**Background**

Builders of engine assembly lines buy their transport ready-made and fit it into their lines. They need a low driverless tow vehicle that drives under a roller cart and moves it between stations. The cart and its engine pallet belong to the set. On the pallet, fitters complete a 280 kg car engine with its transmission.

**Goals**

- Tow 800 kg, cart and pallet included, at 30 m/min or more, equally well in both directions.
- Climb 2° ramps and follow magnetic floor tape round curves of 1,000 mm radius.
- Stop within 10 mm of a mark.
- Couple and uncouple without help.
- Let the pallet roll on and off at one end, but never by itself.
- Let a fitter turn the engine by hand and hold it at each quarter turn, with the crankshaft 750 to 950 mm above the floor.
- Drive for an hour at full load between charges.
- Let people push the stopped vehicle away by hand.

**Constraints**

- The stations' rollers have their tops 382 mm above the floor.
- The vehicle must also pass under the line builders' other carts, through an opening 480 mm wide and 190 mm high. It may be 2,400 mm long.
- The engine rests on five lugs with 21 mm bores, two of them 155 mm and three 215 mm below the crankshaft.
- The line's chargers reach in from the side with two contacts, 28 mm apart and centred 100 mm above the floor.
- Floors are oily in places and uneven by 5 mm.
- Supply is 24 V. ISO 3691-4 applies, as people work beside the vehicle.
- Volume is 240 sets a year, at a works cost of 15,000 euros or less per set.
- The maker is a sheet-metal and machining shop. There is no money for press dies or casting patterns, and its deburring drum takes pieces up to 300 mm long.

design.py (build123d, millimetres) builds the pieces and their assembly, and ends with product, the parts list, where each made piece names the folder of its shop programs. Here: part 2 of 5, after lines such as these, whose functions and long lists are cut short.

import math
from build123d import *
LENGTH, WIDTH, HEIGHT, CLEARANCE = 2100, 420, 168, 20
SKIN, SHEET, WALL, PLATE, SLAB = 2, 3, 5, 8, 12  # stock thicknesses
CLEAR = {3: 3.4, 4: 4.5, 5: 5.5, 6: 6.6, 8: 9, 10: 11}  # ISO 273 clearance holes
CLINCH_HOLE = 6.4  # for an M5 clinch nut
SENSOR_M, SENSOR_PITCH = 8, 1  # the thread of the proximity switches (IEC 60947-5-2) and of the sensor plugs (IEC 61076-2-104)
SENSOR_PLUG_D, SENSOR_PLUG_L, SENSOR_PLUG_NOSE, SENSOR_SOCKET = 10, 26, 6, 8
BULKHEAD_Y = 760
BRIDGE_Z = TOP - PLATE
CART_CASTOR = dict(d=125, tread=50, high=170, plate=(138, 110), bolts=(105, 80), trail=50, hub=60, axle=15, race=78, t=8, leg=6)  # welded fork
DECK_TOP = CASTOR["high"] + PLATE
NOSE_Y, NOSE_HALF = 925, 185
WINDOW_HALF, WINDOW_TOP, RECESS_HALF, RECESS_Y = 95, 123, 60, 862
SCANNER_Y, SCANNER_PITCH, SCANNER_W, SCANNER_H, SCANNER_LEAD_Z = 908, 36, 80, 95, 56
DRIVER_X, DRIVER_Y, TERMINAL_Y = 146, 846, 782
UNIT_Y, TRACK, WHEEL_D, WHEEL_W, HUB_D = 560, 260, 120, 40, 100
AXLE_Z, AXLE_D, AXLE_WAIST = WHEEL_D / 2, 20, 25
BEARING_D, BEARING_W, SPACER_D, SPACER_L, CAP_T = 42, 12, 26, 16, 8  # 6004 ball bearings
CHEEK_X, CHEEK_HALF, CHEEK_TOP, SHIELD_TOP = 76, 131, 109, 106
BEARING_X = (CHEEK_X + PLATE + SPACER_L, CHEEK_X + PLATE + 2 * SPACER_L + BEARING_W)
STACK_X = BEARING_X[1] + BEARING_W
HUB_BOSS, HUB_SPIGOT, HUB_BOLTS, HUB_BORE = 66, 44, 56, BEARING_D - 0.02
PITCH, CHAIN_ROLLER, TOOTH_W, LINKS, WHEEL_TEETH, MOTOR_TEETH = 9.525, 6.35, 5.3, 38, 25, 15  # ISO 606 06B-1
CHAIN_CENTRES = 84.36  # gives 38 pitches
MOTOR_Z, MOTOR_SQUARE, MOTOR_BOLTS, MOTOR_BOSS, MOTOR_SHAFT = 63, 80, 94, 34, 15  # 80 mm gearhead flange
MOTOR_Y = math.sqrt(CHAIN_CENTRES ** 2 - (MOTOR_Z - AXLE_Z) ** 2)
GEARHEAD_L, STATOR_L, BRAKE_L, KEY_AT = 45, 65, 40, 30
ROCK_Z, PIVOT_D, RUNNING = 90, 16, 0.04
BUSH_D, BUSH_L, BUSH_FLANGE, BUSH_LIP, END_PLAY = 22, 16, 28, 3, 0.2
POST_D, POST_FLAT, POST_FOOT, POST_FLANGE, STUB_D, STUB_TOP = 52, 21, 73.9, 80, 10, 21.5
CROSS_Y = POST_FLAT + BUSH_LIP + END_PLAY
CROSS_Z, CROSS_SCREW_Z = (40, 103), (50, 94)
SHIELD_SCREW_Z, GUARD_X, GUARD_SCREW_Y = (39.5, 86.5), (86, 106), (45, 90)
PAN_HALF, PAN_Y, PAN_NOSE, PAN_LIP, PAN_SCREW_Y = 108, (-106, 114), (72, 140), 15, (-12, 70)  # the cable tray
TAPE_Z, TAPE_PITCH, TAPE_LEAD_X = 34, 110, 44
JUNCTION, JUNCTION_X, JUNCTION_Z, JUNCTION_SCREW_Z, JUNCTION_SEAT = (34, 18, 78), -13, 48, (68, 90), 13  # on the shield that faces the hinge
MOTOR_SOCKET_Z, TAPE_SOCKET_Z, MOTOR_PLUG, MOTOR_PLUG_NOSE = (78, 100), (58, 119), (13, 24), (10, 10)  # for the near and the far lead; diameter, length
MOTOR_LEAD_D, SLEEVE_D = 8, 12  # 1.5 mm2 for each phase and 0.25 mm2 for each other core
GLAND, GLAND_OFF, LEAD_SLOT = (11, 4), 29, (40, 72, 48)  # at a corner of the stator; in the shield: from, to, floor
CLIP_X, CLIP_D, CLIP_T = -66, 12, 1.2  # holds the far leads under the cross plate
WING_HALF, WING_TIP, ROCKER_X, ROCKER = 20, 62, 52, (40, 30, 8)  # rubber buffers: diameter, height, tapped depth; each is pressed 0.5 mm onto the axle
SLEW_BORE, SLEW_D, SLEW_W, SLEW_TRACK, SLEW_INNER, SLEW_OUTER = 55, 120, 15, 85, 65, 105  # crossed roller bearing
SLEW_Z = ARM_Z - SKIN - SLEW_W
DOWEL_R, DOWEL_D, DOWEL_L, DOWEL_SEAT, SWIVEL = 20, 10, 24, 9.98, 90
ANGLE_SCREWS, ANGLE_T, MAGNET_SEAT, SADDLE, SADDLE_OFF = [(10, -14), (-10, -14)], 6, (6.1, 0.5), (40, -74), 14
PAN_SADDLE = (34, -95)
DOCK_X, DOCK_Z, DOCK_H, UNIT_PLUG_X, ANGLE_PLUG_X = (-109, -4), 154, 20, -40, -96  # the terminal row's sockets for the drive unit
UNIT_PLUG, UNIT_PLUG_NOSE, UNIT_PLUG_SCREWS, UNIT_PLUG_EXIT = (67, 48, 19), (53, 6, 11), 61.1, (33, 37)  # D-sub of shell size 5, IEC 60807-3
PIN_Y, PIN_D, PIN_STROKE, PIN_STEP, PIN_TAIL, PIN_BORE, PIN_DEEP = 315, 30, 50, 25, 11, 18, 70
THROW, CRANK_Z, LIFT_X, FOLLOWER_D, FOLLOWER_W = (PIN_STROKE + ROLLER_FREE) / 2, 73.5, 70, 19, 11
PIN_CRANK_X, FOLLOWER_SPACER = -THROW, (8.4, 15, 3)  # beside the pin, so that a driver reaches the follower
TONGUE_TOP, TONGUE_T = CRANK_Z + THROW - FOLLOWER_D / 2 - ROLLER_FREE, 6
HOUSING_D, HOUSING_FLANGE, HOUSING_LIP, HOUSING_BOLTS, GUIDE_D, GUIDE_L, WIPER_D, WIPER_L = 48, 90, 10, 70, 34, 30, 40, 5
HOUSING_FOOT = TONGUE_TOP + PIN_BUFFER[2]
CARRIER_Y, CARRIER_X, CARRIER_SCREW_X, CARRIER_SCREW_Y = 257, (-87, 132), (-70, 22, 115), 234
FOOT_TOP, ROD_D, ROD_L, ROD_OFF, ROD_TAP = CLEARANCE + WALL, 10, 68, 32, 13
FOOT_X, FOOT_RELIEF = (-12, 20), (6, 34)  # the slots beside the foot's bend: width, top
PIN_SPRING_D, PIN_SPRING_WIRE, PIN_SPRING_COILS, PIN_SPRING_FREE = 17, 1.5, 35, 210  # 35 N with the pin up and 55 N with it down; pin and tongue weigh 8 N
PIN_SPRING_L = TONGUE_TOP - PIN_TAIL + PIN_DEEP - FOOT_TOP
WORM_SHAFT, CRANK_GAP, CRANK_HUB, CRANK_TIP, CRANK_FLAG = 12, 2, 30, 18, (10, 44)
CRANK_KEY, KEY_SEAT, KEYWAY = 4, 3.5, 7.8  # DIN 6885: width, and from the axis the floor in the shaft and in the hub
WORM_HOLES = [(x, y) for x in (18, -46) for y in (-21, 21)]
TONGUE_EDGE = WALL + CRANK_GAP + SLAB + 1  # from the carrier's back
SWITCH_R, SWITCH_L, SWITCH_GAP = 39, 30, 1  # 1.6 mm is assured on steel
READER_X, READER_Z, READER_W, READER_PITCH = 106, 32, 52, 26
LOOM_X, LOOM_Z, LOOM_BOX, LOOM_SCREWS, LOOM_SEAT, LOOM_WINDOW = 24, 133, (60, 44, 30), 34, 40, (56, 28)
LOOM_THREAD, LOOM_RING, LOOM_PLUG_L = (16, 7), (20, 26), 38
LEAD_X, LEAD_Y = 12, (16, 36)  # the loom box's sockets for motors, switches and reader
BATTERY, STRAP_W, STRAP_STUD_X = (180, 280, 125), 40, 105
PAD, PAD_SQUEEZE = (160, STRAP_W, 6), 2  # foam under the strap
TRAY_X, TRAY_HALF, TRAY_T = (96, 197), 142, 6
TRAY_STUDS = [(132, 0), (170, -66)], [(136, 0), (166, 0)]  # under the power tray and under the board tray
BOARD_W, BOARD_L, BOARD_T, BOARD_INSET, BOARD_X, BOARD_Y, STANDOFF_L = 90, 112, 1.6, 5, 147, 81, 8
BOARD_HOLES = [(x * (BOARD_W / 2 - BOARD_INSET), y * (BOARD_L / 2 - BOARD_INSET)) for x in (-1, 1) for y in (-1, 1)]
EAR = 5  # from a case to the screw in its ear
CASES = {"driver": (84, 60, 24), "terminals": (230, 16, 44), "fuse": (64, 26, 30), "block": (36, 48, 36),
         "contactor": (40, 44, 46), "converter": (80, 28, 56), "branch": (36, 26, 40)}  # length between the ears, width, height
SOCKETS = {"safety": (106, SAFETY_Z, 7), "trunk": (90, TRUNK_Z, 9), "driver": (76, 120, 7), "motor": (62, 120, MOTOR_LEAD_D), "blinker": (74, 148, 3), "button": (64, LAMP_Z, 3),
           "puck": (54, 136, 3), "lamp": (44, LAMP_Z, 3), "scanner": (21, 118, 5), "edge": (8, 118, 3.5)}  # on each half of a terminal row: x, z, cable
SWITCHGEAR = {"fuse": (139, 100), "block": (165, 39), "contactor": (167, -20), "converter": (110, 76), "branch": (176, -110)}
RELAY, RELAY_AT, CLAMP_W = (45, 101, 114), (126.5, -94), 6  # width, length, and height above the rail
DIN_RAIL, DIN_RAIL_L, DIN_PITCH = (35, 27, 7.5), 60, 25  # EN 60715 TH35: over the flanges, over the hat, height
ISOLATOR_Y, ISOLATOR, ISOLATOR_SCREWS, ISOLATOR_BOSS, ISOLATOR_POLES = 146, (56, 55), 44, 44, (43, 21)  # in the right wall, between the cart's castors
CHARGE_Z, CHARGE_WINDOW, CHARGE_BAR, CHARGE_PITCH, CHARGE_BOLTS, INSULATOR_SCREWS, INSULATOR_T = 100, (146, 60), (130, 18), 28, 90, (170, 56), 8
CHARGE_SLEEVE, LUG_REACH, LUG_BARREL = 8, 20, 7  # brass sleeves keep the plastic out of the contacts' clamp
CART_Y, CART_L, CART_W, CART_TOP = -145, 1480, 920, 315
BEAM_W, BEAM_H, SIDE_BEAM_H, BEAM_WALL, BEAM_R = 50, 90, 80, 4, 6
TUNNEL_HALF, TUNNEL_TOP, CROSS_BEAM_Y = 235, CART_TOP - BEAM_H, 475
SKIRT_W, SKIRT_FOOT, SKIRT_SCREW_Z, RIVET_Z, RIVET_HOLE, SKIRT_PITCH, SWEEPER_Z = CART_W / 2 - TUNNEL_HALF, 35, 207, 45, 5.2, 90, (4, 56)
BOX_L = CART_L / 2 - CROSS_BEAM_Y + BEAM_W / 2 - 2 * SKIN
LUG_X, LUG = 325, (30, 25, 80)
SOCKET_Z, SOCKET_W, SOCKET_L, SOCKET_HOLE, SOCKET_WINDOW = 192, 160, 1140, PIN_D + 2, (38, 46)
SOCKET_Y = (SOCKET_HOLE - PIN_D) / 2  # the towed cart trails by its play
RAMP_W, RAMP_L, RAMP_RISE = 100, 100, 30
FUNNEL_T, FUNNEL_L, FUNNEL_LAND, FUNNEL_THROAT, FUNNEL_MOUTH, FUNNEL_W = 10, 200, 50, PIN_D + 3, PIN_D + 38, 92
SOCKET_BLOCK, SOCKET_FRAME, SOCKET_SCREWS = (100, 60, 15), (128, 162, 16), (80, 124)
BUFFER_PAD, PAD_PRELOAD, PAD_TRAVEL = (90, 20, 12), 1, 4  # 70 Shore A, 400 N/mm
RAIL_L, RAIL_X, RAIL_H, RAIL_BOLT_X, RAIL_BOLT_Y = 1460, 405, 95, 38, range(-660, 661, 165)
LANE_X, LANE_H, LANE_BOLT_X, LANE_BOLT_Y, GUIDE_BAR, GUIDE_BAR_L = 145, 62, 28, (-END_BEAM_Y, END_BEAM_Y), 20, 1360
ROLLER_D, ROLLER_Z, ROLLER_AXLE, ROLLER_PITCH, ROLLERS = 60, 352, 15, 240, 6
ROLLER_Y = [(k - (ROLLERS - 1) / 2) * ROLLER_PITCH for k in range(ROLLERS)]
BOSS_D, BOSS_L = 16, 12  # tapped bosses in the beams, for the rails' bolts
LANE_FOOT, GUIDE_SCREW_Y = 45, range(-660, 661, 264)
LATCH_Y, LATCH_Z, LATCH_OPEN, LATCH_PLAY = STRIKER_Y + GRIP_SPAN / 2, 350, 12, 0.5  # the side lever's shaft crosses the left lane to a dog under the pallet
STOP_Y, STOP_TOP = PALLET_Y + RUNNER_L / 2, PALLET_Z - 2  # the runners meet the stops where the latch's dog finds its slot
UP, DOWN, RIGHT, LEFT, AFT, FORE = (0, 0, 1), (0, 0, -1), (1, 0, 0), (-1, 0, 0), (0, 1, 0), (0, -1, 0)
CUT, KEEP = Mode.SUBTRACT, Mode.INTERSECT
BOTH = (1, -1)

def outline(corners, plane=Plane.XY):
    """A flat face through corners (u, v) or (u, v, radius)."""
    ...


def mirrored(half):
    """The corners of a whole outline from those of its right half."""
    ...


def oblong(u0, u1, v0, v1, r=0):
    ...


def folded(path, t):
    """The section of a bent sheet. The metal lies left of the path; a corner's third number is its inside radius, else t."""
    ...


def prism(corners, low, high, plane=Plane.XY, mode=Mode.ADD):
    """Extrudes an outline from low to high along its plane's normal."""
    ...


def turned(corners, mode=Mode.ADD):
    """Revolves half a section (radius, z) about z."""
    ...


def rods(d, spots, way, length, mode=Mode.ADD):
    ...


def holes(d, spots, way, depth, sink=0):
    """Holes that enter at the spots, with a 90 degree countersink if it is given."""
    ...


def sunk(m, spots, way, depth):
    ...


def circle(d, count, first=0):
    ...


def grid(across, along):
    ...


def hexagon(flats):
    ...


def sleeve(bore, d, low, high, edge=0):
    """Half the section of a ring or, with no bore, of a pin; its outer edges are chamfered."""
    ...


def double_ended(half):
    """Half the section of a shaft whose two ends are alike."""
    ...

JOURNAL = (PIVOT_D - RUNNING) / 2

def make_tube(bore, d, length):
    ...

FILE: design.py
def make_slew_outer():
    r, mid = SLEW_TRACK / 2 + 0.05, SLEW_W / 2
    with BuildPart() as ring:
        turned([*sleeve(2 * r, SLEW_D, 0, SLEW_W, 0.7), (r, mid + 4), (r + 4, mid), (r, mid - 4)])
        holes(5, [(x, y, 0) for x, y in circle(SLEW_OUTER, 8)], UP, SLEW_W)
    return ring.part


def make_slew_inner():
    r, mid = SLEW_TRACK / 2, SLEW_W / 2
    with BuildPart() as ring:
        turned([(SLEW_BORE / 2, 0), (r, 0), (r, mid - 4), (r + 4, mid), (r, mid + 4), (r, SLEW_W), (SLEW_BORE / 2, SLEW_W)])
        holes(5, [(x, y, 0) for x, y in circle(SLEW_INNER, 8, 22.5)], UP, SLEW_W)
    return ring.part


SWIVEL_POST = [(0, POST_FOOT - SLEW_Z), (POST_D / 2, POST_FOOT - SLEW_Z), (POST_D / 2, -PLATE), (POST_FLANGE / 2, -PLATE), (POST_FLANGE / 2, -1), (POST_FLANGE / 2 - 1, 0),
               ((SLEW_BORE - RUNNING) / 2, 0), ((SLEW_BORE - RUNNING) / 2, SLEW_W - 1), (SLEW_BORE / 2 - 1, SLEW_W), (STUB_D / 2, SLEW_W), (STUB_D / 2, STUB_TOP), (0, STUB_TOP)]
WING_SCREWS, POST_SCREWS = circle(SLEW_INNER, 8, -22.5)[:2], circle(SLEW_INNER, 8, 67.5)[:2]  # on each half of its flange
WING_Z = SLEW_Z - PLATE - WALL


def make_swivel_post():
    """Hangs from the bearing's inner ring. Its foot meets the axle at each end of the rocking."""
    with BuildPart() as post:
        turned(SWIVEL_POST)
        for s in BOTH:
            prism(oblong(-POST_D, POST_D, s * POST_FLAT, s * POST_D), POST_FOOT - SLEW_Z, -PLATE - 1, mode=CUT)
            holes(BUSH_D, [(0, s * POST_FLAT, ROCK_Z - SLEW_Z)], (0, -s, 0), POST_FLAT, BUSH_D + 1)  # H7 for the bushes
            sunk(5, [(s * x, s * y, -PLATE) for x, y in POST_SCREWS], UP, PLATE)
            holes(CLEAR[5], [(s * x, s * y, -PLATE) for x, y in WING_SCREWS], UP, PLATE)
        holes(DOWEL_SEAT, [(0, DOWEL_R, SLEW_W)], DOWN, SLEW_W + 1)
        holes(MAGNET_SEAT[0], [(0, 0, STUB_TOP)], DOWN, MAGNET_SEAT[1])  # the angle sensor's magnet
    return post.part


def make_rocker_wing():
    """Reaches out from under the post's flange, over a rubber buffer that stands on the axle."""
    with BuildPart() as wing:
        prism(oblong(POST_D / 2 - 6, WING_TIP, -WING_HALF, WING_HALF, 3), 0, WALL)
        rods(2 * WING_TIP, [(0, 0, 0)], UP, WALL, KEEP)
        holes(POST_D + 1, [(0, 0, 0)], UP, WALL)
        holes(CLEAR[5], [(x, y, 0) for x, y in WING_SCREWS], UP, WALL)
        holes(CLEAR[8], [(ROCKER_X, 0, 0)], UP, WALL)
    return wing.part


def make_rocker_buffer():
    """Rubber bonded between two steel plates; its top is at z = 0."""
    d, high, tapped = ROCKER
    with BuildPart() as buffer:
        rods(d - 0.6, [(0, 0, 0)], DOWN, high)
        rods(d, [(0, 0, -SKIN)], DOWN, high - 2 * SKIN)
        holes(8, [(0, 0, 0)], DOWN, tapped)
    return buffer.part


def make_angle_sensor():
    with BuildPart() as sensor:
        prism(oblong(-14, 14, -19, 8, 4), 0, ANGLE_T)
        holes(CLEAR[3], [(x, y, 0) for x, y in ANGLE_SCREWS], UP, ANGLE_T)
    return sensor.part


def make_cable_saddle():
    r = SLEEVE_D / 2
    with BuildPart() as saddle:
        prism(folded([(-r - 0.2, 0), (-r - 0.2, SLEEVE_D, r), (r + 0.2, SLEEVE_D, r), (r + 0.2, 0, 1), (SADDLE_OFF + 6, 0)], 1.5), -6, 6, Plane.XZ)
        holes(CLEAR[5], [(SADDLE_OFF, 0, 0)], UP, 2)
    return saddle.part


# ---------------------------------------------------------------- bogie

ROCK_GROOVE = CROSS_Y + SLAB
ROCKING_SHAFT = double_ended([(JOURNAL, ROCK_GROOVE + 3.5), (JOURNAL - 0.5, ROCK_GROOVE + 4), (0, ROCK_GROOVE + 4)])
CLIP_16, CLIP_25, CLIP_42 = (15.2, 1.1), (23.9, 1.3), (44.5, 1.85)  # DIN 471 and DIN 472 grooves: diameter, width


def make_rocking_shaft():
    with BuildPart() as shaft:
        turned(ROCKING_SHAFT)
        for s in BOTH:
            turned(sleeve(CLIP_16[0], 2 * PIVOT_D, s * ROCK_GROOVE, s * (ROCK_GROOVE + CLIP_16[1])), CUT)
    return shaft.part


def make_cheek():
    """The motor slides into the fork at one end; its slots set the chain's tension."""
    with BuildPart() as cheek:
        with BuildSketch(Plane.YZ):
            add(outline(oblong(-CHEEK_HALF, CHEEK_HALF, CLEARANCE, CHEEK_TOP, 3)))
            with Locations((MOTOR_Y + 28, MOTOR_Z)):
                SlotCenterToCenter(60, MOTOR_BOSS + 0.6, mode=CUT)
            with Locations(*[(MOTOR_Y + y, MOTOR_Z + z) for y, z in circle(MOTOR_BOLTS, 4, 45)]):
                SlotCenterToCenter(3, CLEAR[6], mode=CUT)
            with Locations((-MOTOR_Y, MOTOR_Z)):
                Circle(26, mode=CUT)  # a hand reaches the other motor's brake release
        extrude(amount=PLATE)
        holes(AXLE_D, [(0, 0, AXLE_Z)], RIGHT, PLATE)
        holes(CLEAR[6], [(0, s * (CROSS_Y + SLAB / 2), z) for s in BOTH for z in CROSS_SCREW_Z], RIGHT, PLATE)
        holes(3, [(PLATE / 2, y, CHEEK_TOP) for y in PAN_SCREW_Y], DOWN, 10)
        for s in BOTH:
            holes(4, [(PLATE / 2, s * CHEEK_HALF, z) for z in SHIELD_SCREW_Z], (0, -s, 0), 11)
    return cheek.part


def make_cross_plate():
    with BuildPart() as plate:
        prism(oblong(-CHEEK_X, CHEEK_X, *CROSS_Z, 1), -SLAB, 0, Plane.XZ)
        holes(PIVOT_D, [(0, 0, ROCK_Z)], AFT, SLAB)
        for s in BOTH:
            holes(6, [(s * CHEEK_X, SLAB / 2, z) for z in CROSS_SCREW_Z], (-s, 0, 0), 14)
        holes(4, [(CLIP_X + SADDLE_OFF, SLAB / 2, CROSS_Z[0])], UP, 9)
    return plate.part


AXLE_SEAT, AXLE_END, AXLE_TAP = AXLE_D / 2 - 0.005, STACK_X - 0.5, 18  # g6 under the standing inner rings
AXLE = double_ended([(AXLE_WAIST / 2, CHEEK_X), (AXLE_SEAT, CHEEK_X), (AXLE_SEAT, AXLE_END - 1), (AXLE_SEAT - 1, AXLE_END), (0, AXLE_END)])


def make_axle():
    with BuildPart() as axle:
        turned(AXLE)
        for s in BOTH:
            holes(8, [(0, 0, s * AXLE_END)], (0, 0, -s), AXLE_TAP)
    return axle.part


def make_axle_spacer():
    with BuildPart() as spacer:
        turned(sleeve(AXLE_D + 0.2, SPACER_D, 0, SPACER_L, 0.3))
    return spacer.part


def make_axle_cap():
    with BuildPart() as cap:
        turned(sleeve(0, SPACER_D, 0, CAP_T, 0.3))
        sunk(8, [(0, 0, CAP_T)], DOWN, CAP_T)
    return cap.part


HUB_SEAT, HUB_CLIP, HUB_FACE = BEARING_X[0] - TRACK / 2, STACK_X - TRACK / 2, WHEEL_W / 2
HUB_OUTSIDE = [(HUB_SPIGOT / 2 - 0.5, HUB_SEAT - 5), ((HUB_SPIGOT - RUNNING) / 2, HUB_SEAT - 4.5), ((HUB_SPIGOT - RUNNING) / 2, HUB_SEAT), (HUB_BOSS / 2, HUB_SEAT),
               (HUB_BOSS / 2, -HUB_FACE), (HUB_D / 2, -HUB_FACE), (HUB_D / 2, HUB_FACE)]
HUB_INSIDE = [(43, HUB_FACE), (39, HUB_FACE - 4), (BEARING_D / 2 + 0.5, HUB_FACE - 4), (HUB_BORE / 2, HUB_FACE - 4.5), (HUB_BORE / 2, HUB_SEAT), (18, HUB_SEAT), (18, HUB_SEAT - 5)]


def make_wheel_hub():
    with BuildPart() as hub:
        turned(HUB_OUTSIDE + HUB_INSIDE)  # bore N7 for the turning outer rings
        turned(sleeve(BEARING_D - 2, CLIP_42[0], HUB_CLIP, HUB_CLIP + CLIP_42[1]), CUT)
        holes(5, [(x, y, HUB_SEAT) for x, y in circle(HUB_BOLTS, 4)], UP, 12)
    return hub.part


def make_tyre():
    with BuildPart() as tyre:
        turned([(HUB_D / 2, -HUB_FACE), (WHEEL_D / 2, 1 - HUB_FACE, 3), (WHEEL_D / 2, HUB_FACE - 1, 3), (HUB_D / 2, HUB_FACE)])
    return tyre.part


def pitch_radius(teeth):
    return PITCH / 2 / math.sin(math.pi / teeth)


def sprocket_teeth(teeth):
    """An ISO 606 tooth ring about z = 0, with a gap on +x."""
    r, seat = pitch_radius(teeth), CHAIN_ROLLER / 2 + 0.04
    turned([(0, -TOOTH_W / 2), (r - 2, -TOOTH_W / 2), (r + 2, 1 - TOOTH_W / 2), (r + 2, TOOTH_W / 2 - 1), (r - 2, TOOTH_W / 2), (0, TOOTH_W / 2)])
    flare = (2 * seat + 2.5) * math.tan(math.pi / 6)
    gap = outline([(r - 2 * seat, 0, seat), (r + 2.5, -flare), (r + 2.5, flare)])
    extrude([Rot(0, 0, k * 360 / teeth) * gap for k in range(teeth)], amount=TOOTH_W, both=True, mode=CUT)


def make_wheel_sprocket():
    with BuildPart() as sprocket:
        sprocket_teeth(WHEEL_TEETH)
        Cylinder(HUB_SPIGOT / 2, TOOTH_W, mode=CUT)
        holes(CLEAR[5], [(x, y, -TOOTH_W / 2) for x, y in circle(HUB_BOLTS, 4)], UP, TOOTH_W)
    return sprocket.part


def make_motor_sprocket():
    with BuildPart() as sprocket:
        sprocket_teeth(MOTOR_TEETH)
        rods(34, [(0, 0, -TOOTH_W / 2)], UP, 25)
        holes(MOTOR_SHAFT, [(0, 0, -TOOTH_W / 2)], UP, 25)
        prism(oblong(0, 9.8, -2.5, 2.5), -TOOTH_W, 25, mode=CUT)  # DIN 6885 keyway
        holes(5, [(17, 0, 12.5)], LEFT, 9)
    return sprocket.part


def chain_pins():
    """The pins, clockwise from the top of the wheel's sprocket; the motor's lies on +x."""
    big, small = pitch_radius(WHEEL_TEETH), pitch_radius(MOTOR_TEETH)
    lean = math.degrees(math.asin((big - small) / CHAIN_CENTRES))
    run, wrap = CHAIN_CENTRES * math.cos(math.radians(lean)) / PITCH, MOTOR_TEETH * (0.5 - lean / 180)
    motor, pins = Vector(CHAIN_CENTRES, 0), []
    for k in range(LINKS):
        if k < run:
            pins.append(Vector(k * PITCH, big).rotate(Axis.Z, -lean))
        elif k < run + wrap:
            pins.append(motor + Vector(0, small).rotate(Axis.Z, -lean - (k - run) * 360 / MOTOR_TEETH))
        elif k < 2 * run + wrap:
            pins.append(motor + Vector(-(k - run - wrap) * PITCH, -small).rotate(Axis.Z, lean))
        else:
            pins.append(Vector(0, big).rotate(Axis.Z, (LINKS - k) * 360 / WHEEL_TEETH - lean))
    return pins


def make_chain():
    pins = chain_pins()
    links = [Location((p + q) / 2, (0, 0, math.degrees(math.atan2(q.Y - p.Y, q.X - p.X)))) for p, q in zip(pins, pins[1:] + pins[:1])]
    with BuildPart() as chain:
        for first, z in ((0, 2.9), (1, 4.2), (0, -4.2), (1, -5.5)):  # inner and outer plates
            with BuildSketch(Plane.XY.offset(z)):
                with Locations(*links[first::2]):
                    SlotCenterToCenter(PITCH, 8.2 - 0.8 * first)
            extrude(amount=1.3)
        with Locations(*pins):
            Cylinder(CHAIN_ROLLER / 2, 5.8)
    return chain.part


def make_gearhead():
    half = MOTOR_SQUARE / 2
    with BuildPart() as head:
        prism(oblong(-half, half, -half, half, 5), -GEARHEAD_L, 0)
        rods(MOTOR_BOSS, [(0, 0, 0)], UP, 5)
        holes(MOTOR_SHAFT + 0.1, [(0, 0, 5)], DOWN, 35)
        holes(6, [(x, y, 0) for x, y in circle(MOTOR_BOLTS, 4, 45)], DOWN, 15)
    return head.part


def make_drive_motor():
    half = MOTOR_SQUARE / 2
    with BuildPart() as motor:
        prism(oblong(-half, half, -half, half, 14), -GEARHEAD_L - STATOR_L, -GEARHEAD_L)
        with BuildSketch(Plane.XY.offset(-GEARHEAD_L - 8)):  # cooling grooves
            with PolarLocations(half, 4):
                with GridLocations(0, 10, 1, 4):
                    Rectangle(5, 4)
        extrude(amount=16 - STATOR_L, mode=CUT)
        rods(GLAND[0], [(-GLAND_OFF, -GLAND_OFF, -GEARHEAD_L - STATOR_L)], DOWN, GLAND[1])
    return motor.part


def make_motor_brake():
    """The lever in its end opens it only while a thumb presses it; the brake's own springs bring it back."""
    end = -GEARHEAD_L - STATOR_L - BRAKE_L
    with BuildPart() as brake:
        turned(sleeve(0, 64, end, end + BRAKE_L, 2))
        holes(44, [(0, 0, end)], UP, 12)
        prism(oblong(-24, 8, -5, 5), end + 1, end + 4)
        rods(20, [(8, 0, end + 1)], UP, 3)
    return brake.part


def make_motor_shaft():
    with BuildPart() as shaft:
        turned(sleeve(0, MOTOR_SHAFT, -30, 43, 0.5))
        prism(oblong(-2.5, 2.5, KEY_AT - 10, KEY_AT + 10, 2.5), MOTOR_SHAFT / 2 - 3, MOTOR_SHAFT, Plane.YZ, CUT)
    return shaft.part


def make_key():
    with BuildPart() as key:
        prism(oblong(-2.5, 2.5, -10, 10, 2.5), 0, 5, Plane.YZ)
    return key.part


GUARD_SCREWS = [(sum(GUARD_X) / 2, y) for y in GUARD_SCREW_Y]
PAN_SCREWS = [(CHEEK_X + PLATE / 2, y) for y in PAN_SCREW_Y]


def make_chain_guard():
    """Hangs under the cable tray and turns down round the motor's sprocket."""
    with BuildPart() as guard:
        prism(folded([(GUARD_SCREW_Y[0] - 10, -SKIN), (124, -SKIN, 8), (124, -73)], SKIN), *GUARD_X, Plane.YZ)
        holes(3, [(x, y, 0) for x, y in GUARD_SCREWS], DOWN, SKIN)
    return guard.part


def make_cable_tray():
    """One smooth floor under the whole cable loop; its lips keep the loop off the tyres, and its nose takes the slack."""
    x, y = PAN_SADDLE
    with BuildPart() as pan:
        prism(folded(mirrored([(-PAN_HALF, PAN_LIP), (-PAN_HALF, 0)]), SKIN), -PAN_Y[1], -PAN_Y[0], Plane.XZ)
        prism(folded([(0, 0), (PAN_NOSE[1], 0), (PAN_NOSE[1], PAN_LIP)], SKIN), -PAN_NOSE[0], PAN_NOSE[0], Plane.YZ)
        prism(oblong(JUNCTION_X - SLEEVE_D, x + 12, y - SADDLE_OFF - 12, 0, 3), 0, SKIN)  # ear for the sleeve and its saddle
        holes(SLEW_D + 6, [(0, 0, 0)], UP, SKIN)  # passes over the swivel bearing
        holes(CLINCH_HOLE, [(x, y - SADDLE_OFF, 0)], UP, SKIN)
        sunk(3, [(s * u, s * v, SKIN) for s in BOTH for u, v in PAN_SCREWS + GUARD_SCREWS], DOWN, SKIN)
    return pan.part


def make_sensor_shield():
    """Ties the cheeks' ends, shields the motor and carries the tape sensor; stainless, so as not to draw the tape's field."""
    half, (inner, outer, floor) = CHEEK_X + PLATE + 2, LEAD_SLOT
    with BuildPart() as shield:
        prism([(-half, CLEARANCE + 2, 2), (half, CLEARANCE + 2, 2), (half, SHIELD_TOP, 3), (-inner, SHIELD_TOP, 5), (-inner, floor, 8), (-outer, floor, 8),
               (-outer, SHIELD_TOP, 5), (-half, SHIELD_TOP, 3)], -SHEET, 0, Plane.XZ)  # the leads are laid into its slot from above
        holes(CLEAR[4], [(s * x, 0, z) for s in BOTH for x, z in [(TAPE_PITCH / 2, TAPE_Z), *[(CHEEK_X + PLATE / 2, z) for z in SHIELD_SCREW_Z]]], AFT, SHEET)
        holes(3, [(-JUNCTION_X, 0, z) for z in JUNCTION_SCREW_Z], AFT, SHEET)
    return shield.part


def make_tape_sensor():
    with BuildPart() as sensor:
        prism(oblong(-74, 74, 0, 17, 2), -12, 12)
        holes(4, [(s * TAPE_PITCH / 2, 0, 0) for s in BOTH], AFT, 9)
    return sensor.part


def make_junction_box():
    """The sleeve is potted into its back. Its origin is on the floor under its back."""
    w, deep, high = JUNCTION
    spots = [(0, -deep, z) for z in JUNCTION_SCREW_Z]
    with BuildPart() as case:
        prism(oblong(-w / 2, w / 2, JUNCTION_Z, JUNCTION_Z + high, 2), 0, deep, Plane.XZ)
        holes(CLEAR[3], spots, AFT, deep)
        holes(6.5, spots, AFT, deep - JUNCTION_SEAT)
        holes(SENSOR_M, [(w / 2, -deep / 2, z) for z in TAPE_SOCKET_Z], LEFT, SENSOR_SOCKET)
        for z in MOTOR_SOCKET_Z:
            extrude(keyed_nose(Plane((w / 2, -deep / 2, z), AFT, RIGHT)), amount=-MOTOR_PLUG_NOSE[1] - 1, mode=CUT)
    return case.part


def keyed_nose(plane):
    """The section of a motor plug's nose, with the flat that clocks it."""
    r = MOTOR_PLUG_NOSE[0] / 2
    with BuildSketch(plane) as nose:
        Circle(r)
        with Locations((r, 0)):
            Rectangle(2, 2 * r, mode=CUT)
    return nose.sketch


def make_motor_plug():
    d, length = MOTOR_PLUG
    with BuildPart() as plug:
        turned([(0, 0), (d / 2, 0), (d / 2, length - 8), (MOTOR_LEAD_D / 2 + 1, length), (0, length)])
        extrude(keyed_nose(Plane.XY), amount=-MOTOR_PLUG_NOSE[1])
        chamfer(plug.edges().group_by(Axis.Z)[0], 0.5)
    return plug.part


def screw_plug(m, nose, ring_d, ring_l, length):
    turned([(0, -nose), (m / 2 - 0.5, -nose), (m / 2, 0.5 - nose), (m / 2, 0), (ring_d / 2, 0), (ring_d / 2, ring_l), (0.44 * ring_d, ring_l),
            (0.44 * ring_d, length - 7), (0.28 * ring_d, length), (0, length)])
    holes(ring_d / 8, [(x, y, ring_l) for x, y in circle(ring_d, 8, 22.5)], DOWN, 0.7 * ring_l)


def make_sensor_plug():
    with BuildPart() as plug:
        screw_plug(SENSOR_M, SENSOR_PLUG_NOSE, SENSOR_PLUG_D, 10, SENSOR_PLUG_L)
    return plug.part


def d_shell(play):
    """The outline of the drive unit's plug, whose slanted ends clock it."""
    half, rise = UNIT_PLUG_NOSE[0] / 2 + play, UNIT_PLUG_NOSE[2] / 2 + play
    return mirrored([(half - 2, -rise, 2), (half, rise, 2)])


def make_unit_plug():
    """A low hood with the sleeve at its side and two thumb screws; it goes in toward -y."""
    (w, deep, high), (exit_x, exit_y) = UNIT_PLUG, UNIT_PLUG_EXIT
    with BuildPart() as plug:
        prism(mirrored([(w / 2, 0), (w / 2, 12, 1), (w / 2 - 12, 12), (w / 2 - 12, deep, 5)]), -high / 2, high / 2)
        prism(d_shell(0), 0, UNIT_PLUG_NOSE[1], Plane.XZ)
        rods(SLEEVE_D + 4, [(0, exit_y, 0)], RIGHT, exit_x)
        rods(8, [(s * UNIT_PLUG_SCREWS / 2, 12, 0) for s in BOTH], AFT, 10)
        rods(3, [(s * UNIT_PLUG_SCREWS / 2, 0, 0) for s in BOTH], FORE, 5)
    return plug.part


def make_lead_clip():
    r = CLIP_D / 2 + CLIP_T
    with BuildPart() as clip:
        prism(oblong(0, SADDLE_OFF + 5, -5, 5), 0, 2 * CLIP_T)  # both legs, screwed shut
        rods(2 * r, [(0, -5, r)], AFT, 10)
        holes(CLIP_D, [(0, -5, r)], AFT, 10)
        holes(CLEAR[4], [(SADDLE_OFF, 0, 0)], UP, 2 * CLIP_T)
    return clip.part


# ---------------------------------------------------------------- tow pin and lift

PIN_TOP, PIN_R = HEIGHT + PIN_STROKE - TONGUE_TOP, (PIN_D - RUNNING) / 2  # f7 in the bushes
PIN_SEAT = PIN_STEP + 0.05  # u6 in the tongue


def tow_pin_section(stock=0):
    """With this much left on both diameters for grinding."""
    seat, r = PIN_SEAT / 2, PIN_R + stock
    return [(0, -PIN_TAIL), (seat - 0.5, -PIN_TAIL), (seat + stock, 0.5 + stock - PIN_TAIL), (seat + stock, 0), (r, 0), (r, PIN_TOP - 3 - stock), (PIN_R - 3, PIN_TOP), (0, PIN_TOP)]


def make_tow_pin():
    with BuildPart() as pin:
        turned(tow_pin_section())
        turned(sleeve(CLIP_25[0], PIN_D, -TONGUE_T - CLIP_25[1], -TONGUE_T), CUT)
        holes(PIN_BORE, [(0, 0, -PIN_TAIL)], UP, PIN_DEEP)
    return pin.part


def make_pin_wiper():
    lip = PIN_D / 2 - 0.6
    with BuildPart() as wiper:
        turned([(GUIDE_D / 2, 0), (WIPER_D / 2, 0), (WIPER_D / 2, WIPER_L), (lip, WIPER_L), (lip, WIPER_L - 1), (GUIDE_D / 2, WIPER_L - 2.5)])
    return wiper.part


def make_pin_spring():
    return make_tube(PIN_SPRING_D - 2 * PIN_SPRING_WIRE, PIN_SPRING_D, PIN_SPRING_L)


HOUSING_LOW, HOUSING_HIGH = HOUSING_FOOT - BRIDGE_Z, HEIGHT - BRIDGE_Z
HOUSING_OUTSIDE = [(HOUSING_D / 2 - 1, HOUSING_LOW), (HOUSING_D / 2, HOUSING_LOW + 1), (HOUSING_D / 2, -HOUSING_LIP), (HOUSING_FLANGE / 2, -HOUSING_LIP), (HOUSING_FLANGE / 2, 0),
                   (HOUSING_D / 2, 0), (HOUSING_D / 2, HOUSING_HIGH - 1), (HOUSING_D / 2 - 1, HOUSING_HIGH)]
HOUSING_INSIDE = [(WIPER_D / 2 + 0.5, HOUSING_HIGH), (WIPER_D / 2, HOUSING_HIGH - 0.5), (WIPER_D / 2, HOUSING_HIGH - WIPER_L), (GUIDE_D / 2 + 0.5, HOUSING_HIGH - WIPER_L),
                  (GUIDE_D / 2, HOUSING_HIGH - WIPER_L - 1), (GUIDE_D / 2, HOUSING_LOW + 3), (PIN_D / 2 + 0.5, HOUSING_LOW + 3), (PIN_D / 2 + 0.5, HOUSING_LOW)]


def make_pin_housing():
    with BuildPart() as housing:
        turned(HOUSING_OUTSIDE + HOUSING_INSIDE)  # H7 for the bushes and the wiper
        holes(8, [(x, y, 0) for x, y in circle(HOUSING_BOLTS, 4, 45)], DOWN, HOUSING_LIP)
    return housing.part


def make_tongue():
    """The crank's roller bears on its paddle; its tail runs on a rod so that it can't turn."""
    edge = PIN_Y - CARRIER_Y - TONGUE_EDGE
    with BuildPart() as tongue:
        with BuildSketch():
            add(outline(mirrored([(11, -ROD_OFF - 14, 6), (20, -10, 10), (THROW + 12, edge - 18, 5), (THROW + 12, edge, 3)])))
            with Locations((0, -ROD_OFF)):
                SlotCenterToCenter(3, ROD_D + 0.6, rotation=90, mode=CUT)
        extrude(amount=TONGUE_T, dir=DOWN)
        holes(PIN_STEP, [(0, 0, 0)], DOWN, TONGUE_T)
    return tongue.part


def make_guide_rod():
    with BuildPart() as rod:
        turned(sleeve(0, ROD_D, 0, ROD_L, 0.5))
        holes(5, [(0, 0, 0)], UP, ROD_TAP)
    return rod.part


WORMS = [Pos(PIN_CRANK_X, 0, CRANK_Z) * Rot(90, 0, 0), Pos(LIFT_X, 0, CRANK_Z) * Rot(90, 0, 180)]  # the pin's and the lift's gearmotor on the carrier
# The switches' faces all look away from the carrier: four at the cranks' flags at their dead centres, and one at the tongue's edge when the pin is right up.
SWITCHES = [*[(x, SWITCH_GAP - WALL - CRANK_GAP, CRANK_Z + s * SWITCH_R) for x in (PIN_CRANK_X, LIFT_X) for s in BOTH], (LOOM_X, SWITCH_GAP - TONGUE_EDGE, TONGUE_TOP - TONGUE_T / 2)]
LOOM_MOUTHS = [*[((s * LOOM_BOX[0] / 2, y, 0), (s, 0, 0)) for s in BOTH for y in LEAD_Y], *[((s * LEAD_X, y, -LOOM_BOX[2] / 2), DOWN) for s in BOTH for y in LEAD_Y]]


def make_carrier():
    """Hangs under the bridge with both worm gearmotors; its foot seats the pin's spring."""
    pin, (slot, slot_top) = CARRIER_Y - PIN_Y, FOOT_RELIEF
    with BuildPart() as carrier:
        prism(folded([(CARRIER_Y - CARRIER_SCREW_Y + 14, BRIDGE_Z), (-WALL, BRIDGE_Z), (-WALL, FOOT_TOP), (pin - ROD_OFF - 14, FOOT_TOP)], WALL), *CARRIER_X, Plane.YZ)
        for s, foot, end in zip((-1, 1), FOOT_X, CARRIER_X):
            prism(oblong(foot, 2 * end, 0, slot_top, 3), 0, 200, Plane.XZ, CUT)
            prism([(foot + s * slot, slot_top), (foot + s * slot, CLEARANCE + 2, 3), (end, CLEARANCE + 2, 3), (end, slot_top)], 0, WALL, Plane.XZ)  # aprons for switches and reader
        holes(WORM_SHAFT + 10.5, [place.position for place in WORMS], FORE, WALL)
        sunk(5, [(place * Pos(x, y, WALL)).position for place in WORMS for x, y in WORM_HOLES], AFT, WALL)
        holes(SENSOR_M, [(x, 0, z) for x, _, z in SWITCHES], FORE, WALL)
        holes(4, [(LOOM_X + s * LOOM_SCREWS / 2, 0, LOOM_Z) for s in BOTH], FORE, WALL)
        sunk(4, [(READER_X + s * READER_PITCH / 2, -WALL, READER_Z) for s in BOTH], AFT, WALL)
        holes(5, [(x, CARRIER_Y - CARRIER_SCREW_Y, BRIDGE_Z) for x in CARRIER_SCREW_X], DOWN, WALL)
        sunk(5, [(0, pin, CLEARANCE), (0, pin - ROD_OFF, CLEARANCE)], UP, WALL)
    return carrier.part


def make_worm_gearbox():
    with BuildPart() as case:
        prism(oblong(-56, 26, -29, 29, 6), -44, 0)
        rods(WORM_SHAFT + 10, [(0, 0, 0)], UP, 3)
        holes(WORM_SHAFT + 0.1, [(0, 0, 3)], DOWN, 39)
        holes(5, [(x, y, 0) for x, y in WORM_HOLES], DOWN, 13)
    return case.part


def make_worm_motor():
    with BuildPart() as motor:
        rods(42, [(-56, 0, -22)], LEFT, 70)
        fillet(motor.faces().sort_by(Axis.X)[0].edges(), 3)
        rods(14, [(-126, 0, -22)], LEFT, 3)
    return motor.part


def make_worm_shaft():
    with BuildPart() as shaft:
        turned(sleeve(0, WORM_SHAFT, -36, WALL + CRANK_GAP + SLAB, 0.5))
        prism(oblong(KEY_SEAT, WORM_SHAFT, -CRANK_KEY / 2, CRANK_KEY / 2), WALL + CRANK_GAP, 30, mode=CUT)
    return shaft.part


def make_crank(keyed=True):
    lean = math.acos((CRANK_HUB - CRANK_TIP) / 2 / THROW)
    hub, tip = [(-x - d / 2 * math.cos(lean), -d / 2 * math.sin(lean)) for x, d in ((0, CRANK_HUB), (THROW, CRANK_TIP))]
    with BuildPart() as crank:
        with BuildSketch():
            with BuildLine():
                ThreePointArc(hub, (CRANK_HUB / 2, 0), (hub[0], -hub[1]))
                Line((hub[0], -hub[1]), (tip[0], -tip[1]))
                ThreePointArc((tip[0], -tip[1]), (-THROW - CRANK_TIP / 2, 0), tip)
                Line(tip, hub)
            make_face()
            add(outline(oblong(-CRANK_FLAG[1], -THROW, -CRANK_FLAG[0] / 2, CRANK_FLAG[0] / 2, 2)))
        extrude(amount=SLAB)
        holes(WORM_SHAFT, [(0, 0, SLAB)], DOWN, SLAB)
        holes(8, [(-THROW, 0, SLAB)], DOWN, SLAB)
        holes(5, [(CRANK_HUB / 2, 0, SLAB / 2)], LEFT, CRANK_HUB / 2)  # set screw, on the key
        if keyed:
            prism(oblong(0, KEYWAY, -CRANK_KEY / 2, CRANK_KEY / 2), 0, SLAB, mode=CUT)
    return crank.part


def make_follower_stud():
    with BuildPart() as stud:
        turned([(0, -11), (4, -11), (4, 0), (7.5, 0), (7.5, 0.9), (5, 0.9), (5, FOLLOWER_W + 1.1), (7.5, FOLLOWER_W + 1.1), (7.5, FOLLOWER_W + 2), (0, FOLLOWER_W + 2)])
        prism(hexagon(4), FOLLOWER_W - 2, FOLLOWER_W + 2, mode=CUT)
    return stud.part


def make_proximity_switch():
    """Its active face is at z = 0. It screws in from behind the carrier, where its lead and plug stay."""
    with BuildPart() as switch:
        turned(sleeve(0, SENSOR_M, 0, SWITCH_L, 0.5))
    return switch.part


def make_loom_box():
    """The module's leads are plugged in on the bench; the loom's socket faces the tub."""
    w, deep, high = LOOM_BOX
    spots = [(s * LOOM_SCREWS / 2, deep, 0) for s in BOTH]
    with BuildPart() as case:
        prism(oblong(-w / 2, w / 2, -high / 2, high / 2, 3), -deep, 0, Plane.XZ)
        holes(CLEAR[4], spots, FORE, deep)
        holes(8, spots, FORE, deep - LOOM_SEAT)
        holes(LOOM_THREAD[0], [(0, deep, 0)], FORE, LOOM_THREAD[1] + 2)
        for mouth, way in LOOM_MOUTHS:
            holes(SENSOR_M, [mouth], -Vector(way), SENSOR_SOCKET)
    return case.part

def make_loom_plug():
    """Its ring stands 16 mm out of the bulkhead's window, in the open tub."""
    with BuildPart() as plug:
        screw_plug(*LOOM_THREAD, *LOOM_RING, LOOM_PLUG_L)
    return plug.part


def make_tag_reader():
    with BuildPart() as reader:
        prism(oblong(-READER_W / 2, READER_W / 2, 0, 52, 3), -9, 9)
        holes(4, [(s * READER_PITCH / 2, 0, 0) for s in BOTH], AFT, 9)
    return reader.part


# ---------------------------------------------------------------- battery and electrics

def make_battery():
    w, l, h = BATTERY
    with BuildPart() as pack:
        prism(oblong(-w / 2, w / 2, -l / 2, l / 2, 6), 0, h)
        fillet(pack.edges().group_by(Axis.Z)[-1], 4)
        prism(oblong(w / 2, w / 2 + 24, 92, 128, 2), h - 28, h - 8)  # keyed power socket, facing down
        for s in BOTH:
            prism(oblong(-45, 45, s * 90, s * 115, 8), h - 14, h, mode=CUT)  # grips
    return pack.part


def make_battery_strap():
    leg = BATTERY[0] / 2 + 1
    with BuildPart() as strap:
        prism(folded(mirrored([(-STRAP_STUD_X - 9, 0), (-leg, 0), (-leg, BATTERY[2] + PAD[2] - PAD_SQUEEZE)]), SHEET), -STRAP_W / 2, STRAP_W / 2, Plane.XZ)
        holes(CLEAR[5], [(s * STRAP_STUD_X, 0, 0) for s in BOTH], UP, SHEET)
    return strap.part


def tray(studs):
    prism(oblong(*TRAY_X, -TRAY_HALF, TRAY_HALF, 4), 0, TRAY_T)
    prism(oblong(0, STRAP_STUD_X + 13, -STRAP_W / 2 - 3, STRAP_W / 2 + 3, 3), 0, TRAY_T, mode=CUT)
    holes(CLEAR[5] + 0.5, [(x, y, 0) for x, y in studs], UP, TRAY_T)


def make_power_tray():
    with BuildPart() as plate:
        tray(TRAY_STUDS[0])
        holes(4, [(x, y + s * ears(kind) / 2, 0) for kind, (x, y) in SWITCHGEAR.items() for s in BOTH], UP, TRAY_T)
        holes(4, [(RELAY_AT[0] + s * DIN_PITCH / 2, RELAY_AT[1], 0) for s in BOTH], UP, TRAY_T)
    return plate.part


def make_board_tray():
    with BuildPart() as plate:
        tray(TRAY_STUDS[1])
        holes(3, [(BOARD_X + x, s * BOARD_Y + y, 0) for s in BOTH for x, y in BOARD_HOLES], UP, TRAY_T)
    return plate.part


def make_controller_board():
    with BuildPart() as board:
        Box(BOARD_W, BOARD_L, BOARD_T, align=(Align.CENTER, Align.CENTER, Align.MIN))
        holes(3.2, [(x, y, 0) for x, y in BOARD_HOLES], UP, BOARD_T)
    return board.part


def make_actuator_board():
    return make_controller_board()


def make_standoff():
    with BuildPart() as standoff:
        prism(hexagon(5.5), 0, STANDOFF_L)
        rods(3, [(0, 0, 0)], DOWN, 5)
        holes(3, [(0, 0, STANDOFF_L)], DOWN, 6)
    return standoff.part


def ears(kind):
    return CASES[kind][0] + 2 * EAR


def make_case(kind):
    """A bought electrical unit with a fixing ear at each end."""
    l, w, h = CASES[kind]
    with BuildPart() as case:
        prism(oblong(-l / 2 - 2 * EAR, l / 2 + 2 * EAR, -7, 7, 2), 0, SHEET)
        prism(oblong(-l / 2, l / 2, -w / 2, w / 2, 2), 0, h)
        holes(CLEAR[4], [(s * ears(kind) / 2, 0, 0) for s in BOTH], UP, SHEET)
        if kind in ("driver", "converter"):
            with Locations((0, 0, h)), GridLocations(8, 0, 9, 1):
                Box(4, w - 8, 8, mode=CUT)  # fins
        else:
            with Locations((0, 0, h)), GridLocations(12, w / 2, l // 12, 2 if w > 30 else 1):
                Cylinder(3, 6, mode=CUT)  # terminal screws
    return case.part


def make_isolator():
    """Seals against the inside of the wall; z points out through it."""
    half, deep = ISOLATOR[0] / 2, ISOLATOR[1]
    with BuildPart() as switch:
        prism(oblong(-half, half, -half, half, 4), -deep, 0)
        turned(sleeve(0, ISOLATOR_BOSS, -1, WALL, 0.5))
        holes(38, [(0, 0, WALL)], DOWN, 12)
        prism(oblong(-16, 16, -3, 3, 2), WALL - 12, WALL)  # the wing knob, flush in its dish
        holes(4, [(x, y, 0) for x, y in grid(ISOLATOR_SCREWS, ISOLATOR_SCREWS)], DOWN, 13)
        holes(6, [(-half, s * CHARGE_PITCH / 2, -z) for z in ISOLATOR_POLES for s in BOTH], RIGHT, 3)  # terminals
    return switch.part


def make_din_rail():
    """The top of its flanges is z = 0."""
    wide, hat, high = DIN_RAIL
    with BuildPart() as rail:
        prism(folded(mirrored([(-wide / 2, -1), (-hat / 2, -1, 0.8), (-hat / 2, -high, 0.8)]), 1), -DIN_RAIL_L / 2, DIN_RAIL_L / 2, Plane.YZ)
        holes(CLEAR[4], [(s * DIN_PITCH / 2, 0, -high) for s in BOTH], UP, 1)
    return rail.part


def rail_module(w, l, h):
    """A case whose claws grip both flanges of the rail."""
    flange = DIN_RAIL[0] / 2
    prism(oblong(-l / 2, l / 2, -4, h, 2), -w / 2, w / 2, Plane.YZ)
    prism(mirrored([(flange - 1.5, -4), (flange - 1.5, -1), (flange, -1), (flange, 0)]), -w / 2, w / 2, Plane.YZ, CUT)


def make_safety_relay():
    with BuildPart() as relay:
        rail_module(*RELAY)
        holes(3.5, [(x, s * y, RELAY[2]) for x in [5 * (k - 3.5) for k in range(8)] for y in (34, 44) for s in BOTH], DOWN, 4)  # terminal screws
    return relay.part


def make_end_clamp():
    with BuildPart() as clamp:
        rail_module(CLAMP_W, 46, 28)
    return clamp.part


DOCK = (TERMINAL_Y - BULKHEAD_Y, DOCK_Z - DECK_TOP)


def make_terminal_row():
    """The drive unit's two sockets reach back through the end bulkhead, and are plugged from above with the drive cover off."""
    face, dock_z = DOCK
    with BuildPart() as row:
        add(make_case("terminals"))
        for x, z, d in SOCKETS.values():
            mouths = [(s * x, -CASES["terminals"][1] / 2, z - DECK_TOP) for s in BOTH]
            rods(d + 4, mouths, FORE, 3)
            holes(d + 0.4, mouths, FORE, 3)
        prism(oblong(*DOCK_X, dock_z - DOCK_H / 2, dock_z + DOCK_H / 2, 2), -face, -4, Plane.XZ)
        prism(d_shell(0.2), 0, UNIT_PLUG_NOSE[1] + 1, Plane((UNIT_PLUG_X, face, dock_z), RIGHT, FORE), CUT)
        holes(3, [(UNIT_PLUG_X + s * UNIT_PLUG_SCREWS / 2, face, dock_z) for s in BOTH], FORE, 7)
        holes(SENSOR_M, [(ANGLE_PLUG_X, face, dock_z)], FORE, SENSOR_SOCKET)
    return row.part


def make_insulator():
    with BuildPart() as plate:
        with BuildSketch():
            RectangleRounded(INSULATOR_SCREWS[0] + 22, INSULATOR_SCREWS[1] + 22, 5)
        extrude(amount=-INSULATOR_T)
        holes(CLEAR[5], [(x, y, 0) for x, y in grid(*INSULATOR_SCREWS)], DOWN, INSULATOR_T)
        holes(CHARGE_SLEEVE + 0.2, [(x, y, 0) for x, y in grid(CHARGE_BOLTS, CHARGE_PITCH)], DOWN, INSULATOR_T)
    return plate.part


def make_charging_bar():
    with BuildPart() as bar:
        Box(*CHARGE_BAR, WALL, align=(Align.CENTER, Align.CENTER, Align.MIN))
        sunk(5, [(s * CHARGE_BOLTS / 2, 0, WALL) for s in BOTH], DOWN, WALL)
    return bar.part


def make_cable_lug():
    with BuildPart() as lug:
        prism(oblong(-5.5, 11, -5.5, 5.5, 5), 0, 1)
        rods(LUG_BARREL, [(LUG_REACH, 0, LUG_BARREL / 2 + 0.1)], LEFT, 12)
        holes(5.3, [(0, 0, 0)], UP, 1)
    return lug.part


# ---------------------------------------------------------------- cart

END_BEAM_L, SIDE_BEAM_L, CROSS_BEAM_L = CART_W - 2 * SHEET, CART_L - 2 * BEAM_W, CART_W - 2 * BEAM_W


def beam(height, length):
    """EN 10219 box section along x, its top at z = 0."""
    prism(oblong(-BEAM_W / 2, BEAM_W / 2, -height, 0, BEAM_R), -length / 2, length / 2, Plane.YZ)
    prism(oblong(BEAM_WALL - BEAM_W / 2, BEAM_W / 2 - BEAM_WALL, BEAM_WALL - height, -BEAM_WALL, BEAM_R - BEAM_WALL), -length / 2, length / 2, Plane.YZ, CUT)


def make_end_beam():
    with BuildPart() as tube:
        beam(BEAM_H, END_BEAM_L)
        holes(BOSS_D, [(s * (LANE_X - LANE_BOLT_X), 0, 0) for s in BOTH], DOWN, BEAM_WALL)
    return tube.part


def make_side_beam():
    with BuildPart() as tube:
        beam(SIDE_BEAM_H, SIDE_BEAM_L)
        holes(BOSS_D, [(y, (CART_W - BEAM_W) / 2 - RAIL_X - RAIL_BOLT_X, 0) for y in RAIL_BOLT_Y], DOWN, BEAM_WALL)
    return tube.part


def make_cross_beam():
    with BuildPart() as tube:
        beam(BEAM_H, CROSS_BEAM_L)
        holes(5, [(0, 0, 0)], DOWN, BEAM_WALL)  # vent for welding
    return tube.part


def make_beam_cap():
    with BuildPart() as cap:
        prism(oblong(-BEAM_W / 2, BEAM_W / 2, -BEAM_H, 0, BEAM_R), 0, SHEET, Plane.YZ)
    return cap.part


def make_rail_boss():
    with BuildPart() as boss:
        turned(sleeve(8, BOSS_D, 0, BOSS_L, 0.5))
    return boss.part


def make_block(size):
    with BuildPart() as block:
        Box(*size, align=(Align.CENTER, Align.CENTER, Align.MIN))
    return block.part


def make_docking_lug():
    return make_block(LUG)


CORNER_X, CORNER_TOP, CORNER_BEND, CORNER_NOTCH = (TUNNEL_HALF, END_BEAM_L / 2), 300, 10, (55, TUNNEL_TOP + 5)
CORNER_Y = [SCANNER_Y - CART_Y - CART_L / 2 + x * (NOSE_Y - SCANNER_Y) / WINDOW_HALF - 10 for x in CORNER_X]  # 10 mm short of the rear scanner's view past its window


def make_corner_guard(s):
    """The right (1) or left (-1) one; its origin is on the floor under the rear beam's face. The notch lets the skirt be fitted."""
    path = [(CORNER_X[1], 0), (CORNER_X[1], CORNER_Y[1], CORNER_BEND), (CORNER_X[0], CORNER_Y[0])]
    with BuildPart() as guard:
        prism(folded([(s * c[0], *c[1:]) for c in path[::s]], SHEET), SKIRT_FOOT, CORNER_TOP)
        prism(oblong(-20, CORNER_NOTCH[0], 0, CORNER_NOTCH[1], 5), -CART_W, CART_W, Plane.YZ, CUT)
    return guard.part


def make_guard_lid():
    """Turned over, it fits the left guard."""
    with BuildPart() as lid:
        prism([(CORNER_X[0], 0), (CORNER_X[1], 0), (CORNER_X[1], CORNER_Y[1], CORNER_BEND + SHEET), (CORNER_X[0], CORNER_Y[0])], 0, WALL)
    return lid.part


def make_guide_bar():
    with BuildPart() as bar:
        add(make_block((GUIDE_BAR, GUIDE_BAR_L, GUIDE_BAR)))
        holes(6, [(GUIDE_BAR / 2, y, GUIDE_BAR / 2) for y in GUIDE_SCREW_Y], LEFT, 13)
    return bar.part


def skirt_row(y, z):
    return [(k * SKIRT_PITCH, y, z) for k in (-1, 0, 1)]


def make_castor_box():
    high = TUNNEL_TOP - CART_CASTOR["high"]
    with BuildPart() as channel:
        prism(folded(mirrored([(-BOX_L / 2, high), (-BOX_L / 2, 0, 10)]), PLATE), 4 - SKIRT_W / 2, SKIRT_W / 2 - 4, Plane.YZ)
        holes(CLEAR[10], [(x, y, 0) for y, x in grid(*CART_CASTOR["bolts"])], UP, PLATE)
        holes(6, skirt_row(-BOX_L / 2, SKIRT_SCREW_Z - CART_CASTOR["high"]), AFT, BOX_L)
    return channel.part


def make_skirt():
    with BuildPart() as skirt:
        prism(oblong(-SKIRT_W / 2, SKIRT_W / 2, SKIRT_FOOT, TUNNEL_TOP, 2), 0, SKIN, Plane.XZ)
        holes(CLEAR[6], skirt_row(0, SKIRT_SCREW_Z), FORE, SKIN)
        holes(RIVET_HOLE, skirt_row(0, RIVET_Z), FORE, SKIN)
    return skirt.part


def make_sweeper():
    with BuildPart() as strip:
        prism(oblong(-SKIRT_W / 2, SKIRT_W / 2, *SWEEPER_Z, 2), -SHEET, 0, Plane.XZ)
        holes(RIVET_HOLE, skirt_row(0, RIVET_Z), AFT, SHEET)
    return strip.part


def make_sweeper_strip():
    with BuildPart() as strip:
        prism(oblong(-SKIRT_W / 2, SKIRT_W / 2, SKIRT_FOOT, SWEEPER_Z[1], 2), 0, SKIN, Plane.XZ)
        holes(RIVET_HOLE, skirt_row(0, RIVET_Z), FORE, SKIN)
    return strip.part


def make_socket_channel():
    """The vehicle raises its pins 120 mm short and creeps on: they slide under the channel, between the guides, and spring up through its windows.
    The ramps press down a pin that is raised sooner."""
    knee = SOCKET_L / 2 + 20
    with BuildPart() as channel:
        prism(folded(mirrored([(-SOCKET_W / 2, TUNNEL_TOP - SOCKET_Z), (-SOCKET_W / 2, 0)]), WALL), -SOCKET_L / 2, SOCKET_L / 2, Plane.XZ)
        prism(folded(mirrored([(-knee - RAMP_L, RAMP_RISE), (-knee, 0)]), WALL), -RAMP_W / 2, RAMP_W / 2, Plane.YZ)
        with BuildSketch():
            with Locations(*[(0, SOCKET_Y - CART_Y + s * PIN_Y) for s in BOTH]):
                SlotOverall(*SOCKET_WINDOW[::-1], rotation=90)
        extrude(amount=WALL, mode=CUT)
    return channel.part


def make_pin_guide():
    """A pair catches a pin 19 mm off line, from either way, and holds it within 1.5 mm."""
    half = [(FUNNEL_THROAT / 2, FUNNEL_LAND / 2, 60), (FUNNEL_MOUTH / 2, FUNNEL_L / 2, 4), (FUNNEL_W / 2, FUNNEL_L / 2, 2)]
    with BuildPart() as guide:
        prism(half + [(x, -y, r) for x, y, r in reversed(half)], 0, FUNNEL_T)
    return guide.part


def make_socket_block():
    """Takes the pull, between two rubber pads: a braked stop with 800 kg moves it 4 mm and peaks at 2 kN."""
    with BuildPart() as block:
        with BuildSketch():
            RectangleRounded(*SOCKET_BLOCK[:2], 3)
            Circle(SOCKET_HOLE / 2, mode=CUT)
        extrude(amount=SOCKET_BLOCK[2])
    return block.part


def make_buffer_pad():
    with BuildPart() as pad:
        with BuildSketch():
            RectangleRounded(*BUFFER_PAD[:2], 2)
        extrude(amount=BUFFER_PAD[2])
    return pad.part


def make_socket_frame():
    with BuildPart() as frame:
        with BuildSketch():
            RectangleRounded(*SOCKET_FRAME[:2], 8)
            RectangleRounded(SOCKET_BLOCK[0] + 3, SOCKET_BLOCK[1] + 2 * (BUFFER_PAD[1] - PAD_PRELOAD), 5, mode=CUT)
        extrude(amount=SOCKET_FRAME[2])
        holes(6, [(x, y, 0) for x, y in grid(*SOCKET_SCREWS)], UP, SOCKET_FRAME[2])
    return frame.part


def make_socket_lid():
    with BuildPart() as lid:
        with BuildSketch():
            RectangleRounded(*SOCKET_FRAME[:2], 8)
            SlotOverall(*SOCKET_WINDOW[::-1], rotation=90, mode=CUT)
        extrude(amount=SHEET)
        holes(CLEAR[6], [(x, y, 0) for x, y in grid(*SOCKET_SCREWS)], UP, SHEET)
    return lid.part


def make_pallet_stop():
    return make_block((BUFFER_PAD[0], SLAB, STOP_TOP - CART_TOP))


def rail(height, foot, bolt_x, bolt_y):
    """An angle whose web is screwed to the rollers' axles; its foot points to +x."""
    prism(folded([(0, height), (0, 0), (foot, 0)], WALL), -RAIL_L / 2, RAIL_L / 2, Plane.XZ)
    for s in BOTH:
        prism([(s * RAIL_L / 2, height - 20), (s * RAIL_L / 2, height), (s * (RAIL_L / 2 - 45), height)], 0, WALL, Plane.YZ, CUT)
    holes(CLEAR[8], [(0, y, ROLLER_Z - CART_TOP) for y in ROLLER_Y], RIGHT, WALL)
    holes(CLEAR[8], [(bolt_x, y, 0) for y in bolt_y], UP, WALL)


def make_outer_rail():
    with BuildPart() as angle:
        rail(RAIL_H, CART_W / 2 - RAIL_X - 3, RAIL_BOLT_X, RAIL_BOLT_Y)
        holes(CLEAR[6], [(0, y, RAIL_H - GUIDE_BAR / 2) for y in GUIDE_SCREW_Y], RIGHT, WALL)
    return angle.part


def make_latch_rail():
    with BuildPart() as angle:
        add(make_outer_rail())
        holes(BUSH_D, [(0, -LATCH_Y, LATCH_Z - CART_TOP)], RIGHT, WALL)  # H7 for the bush
    return angle.part
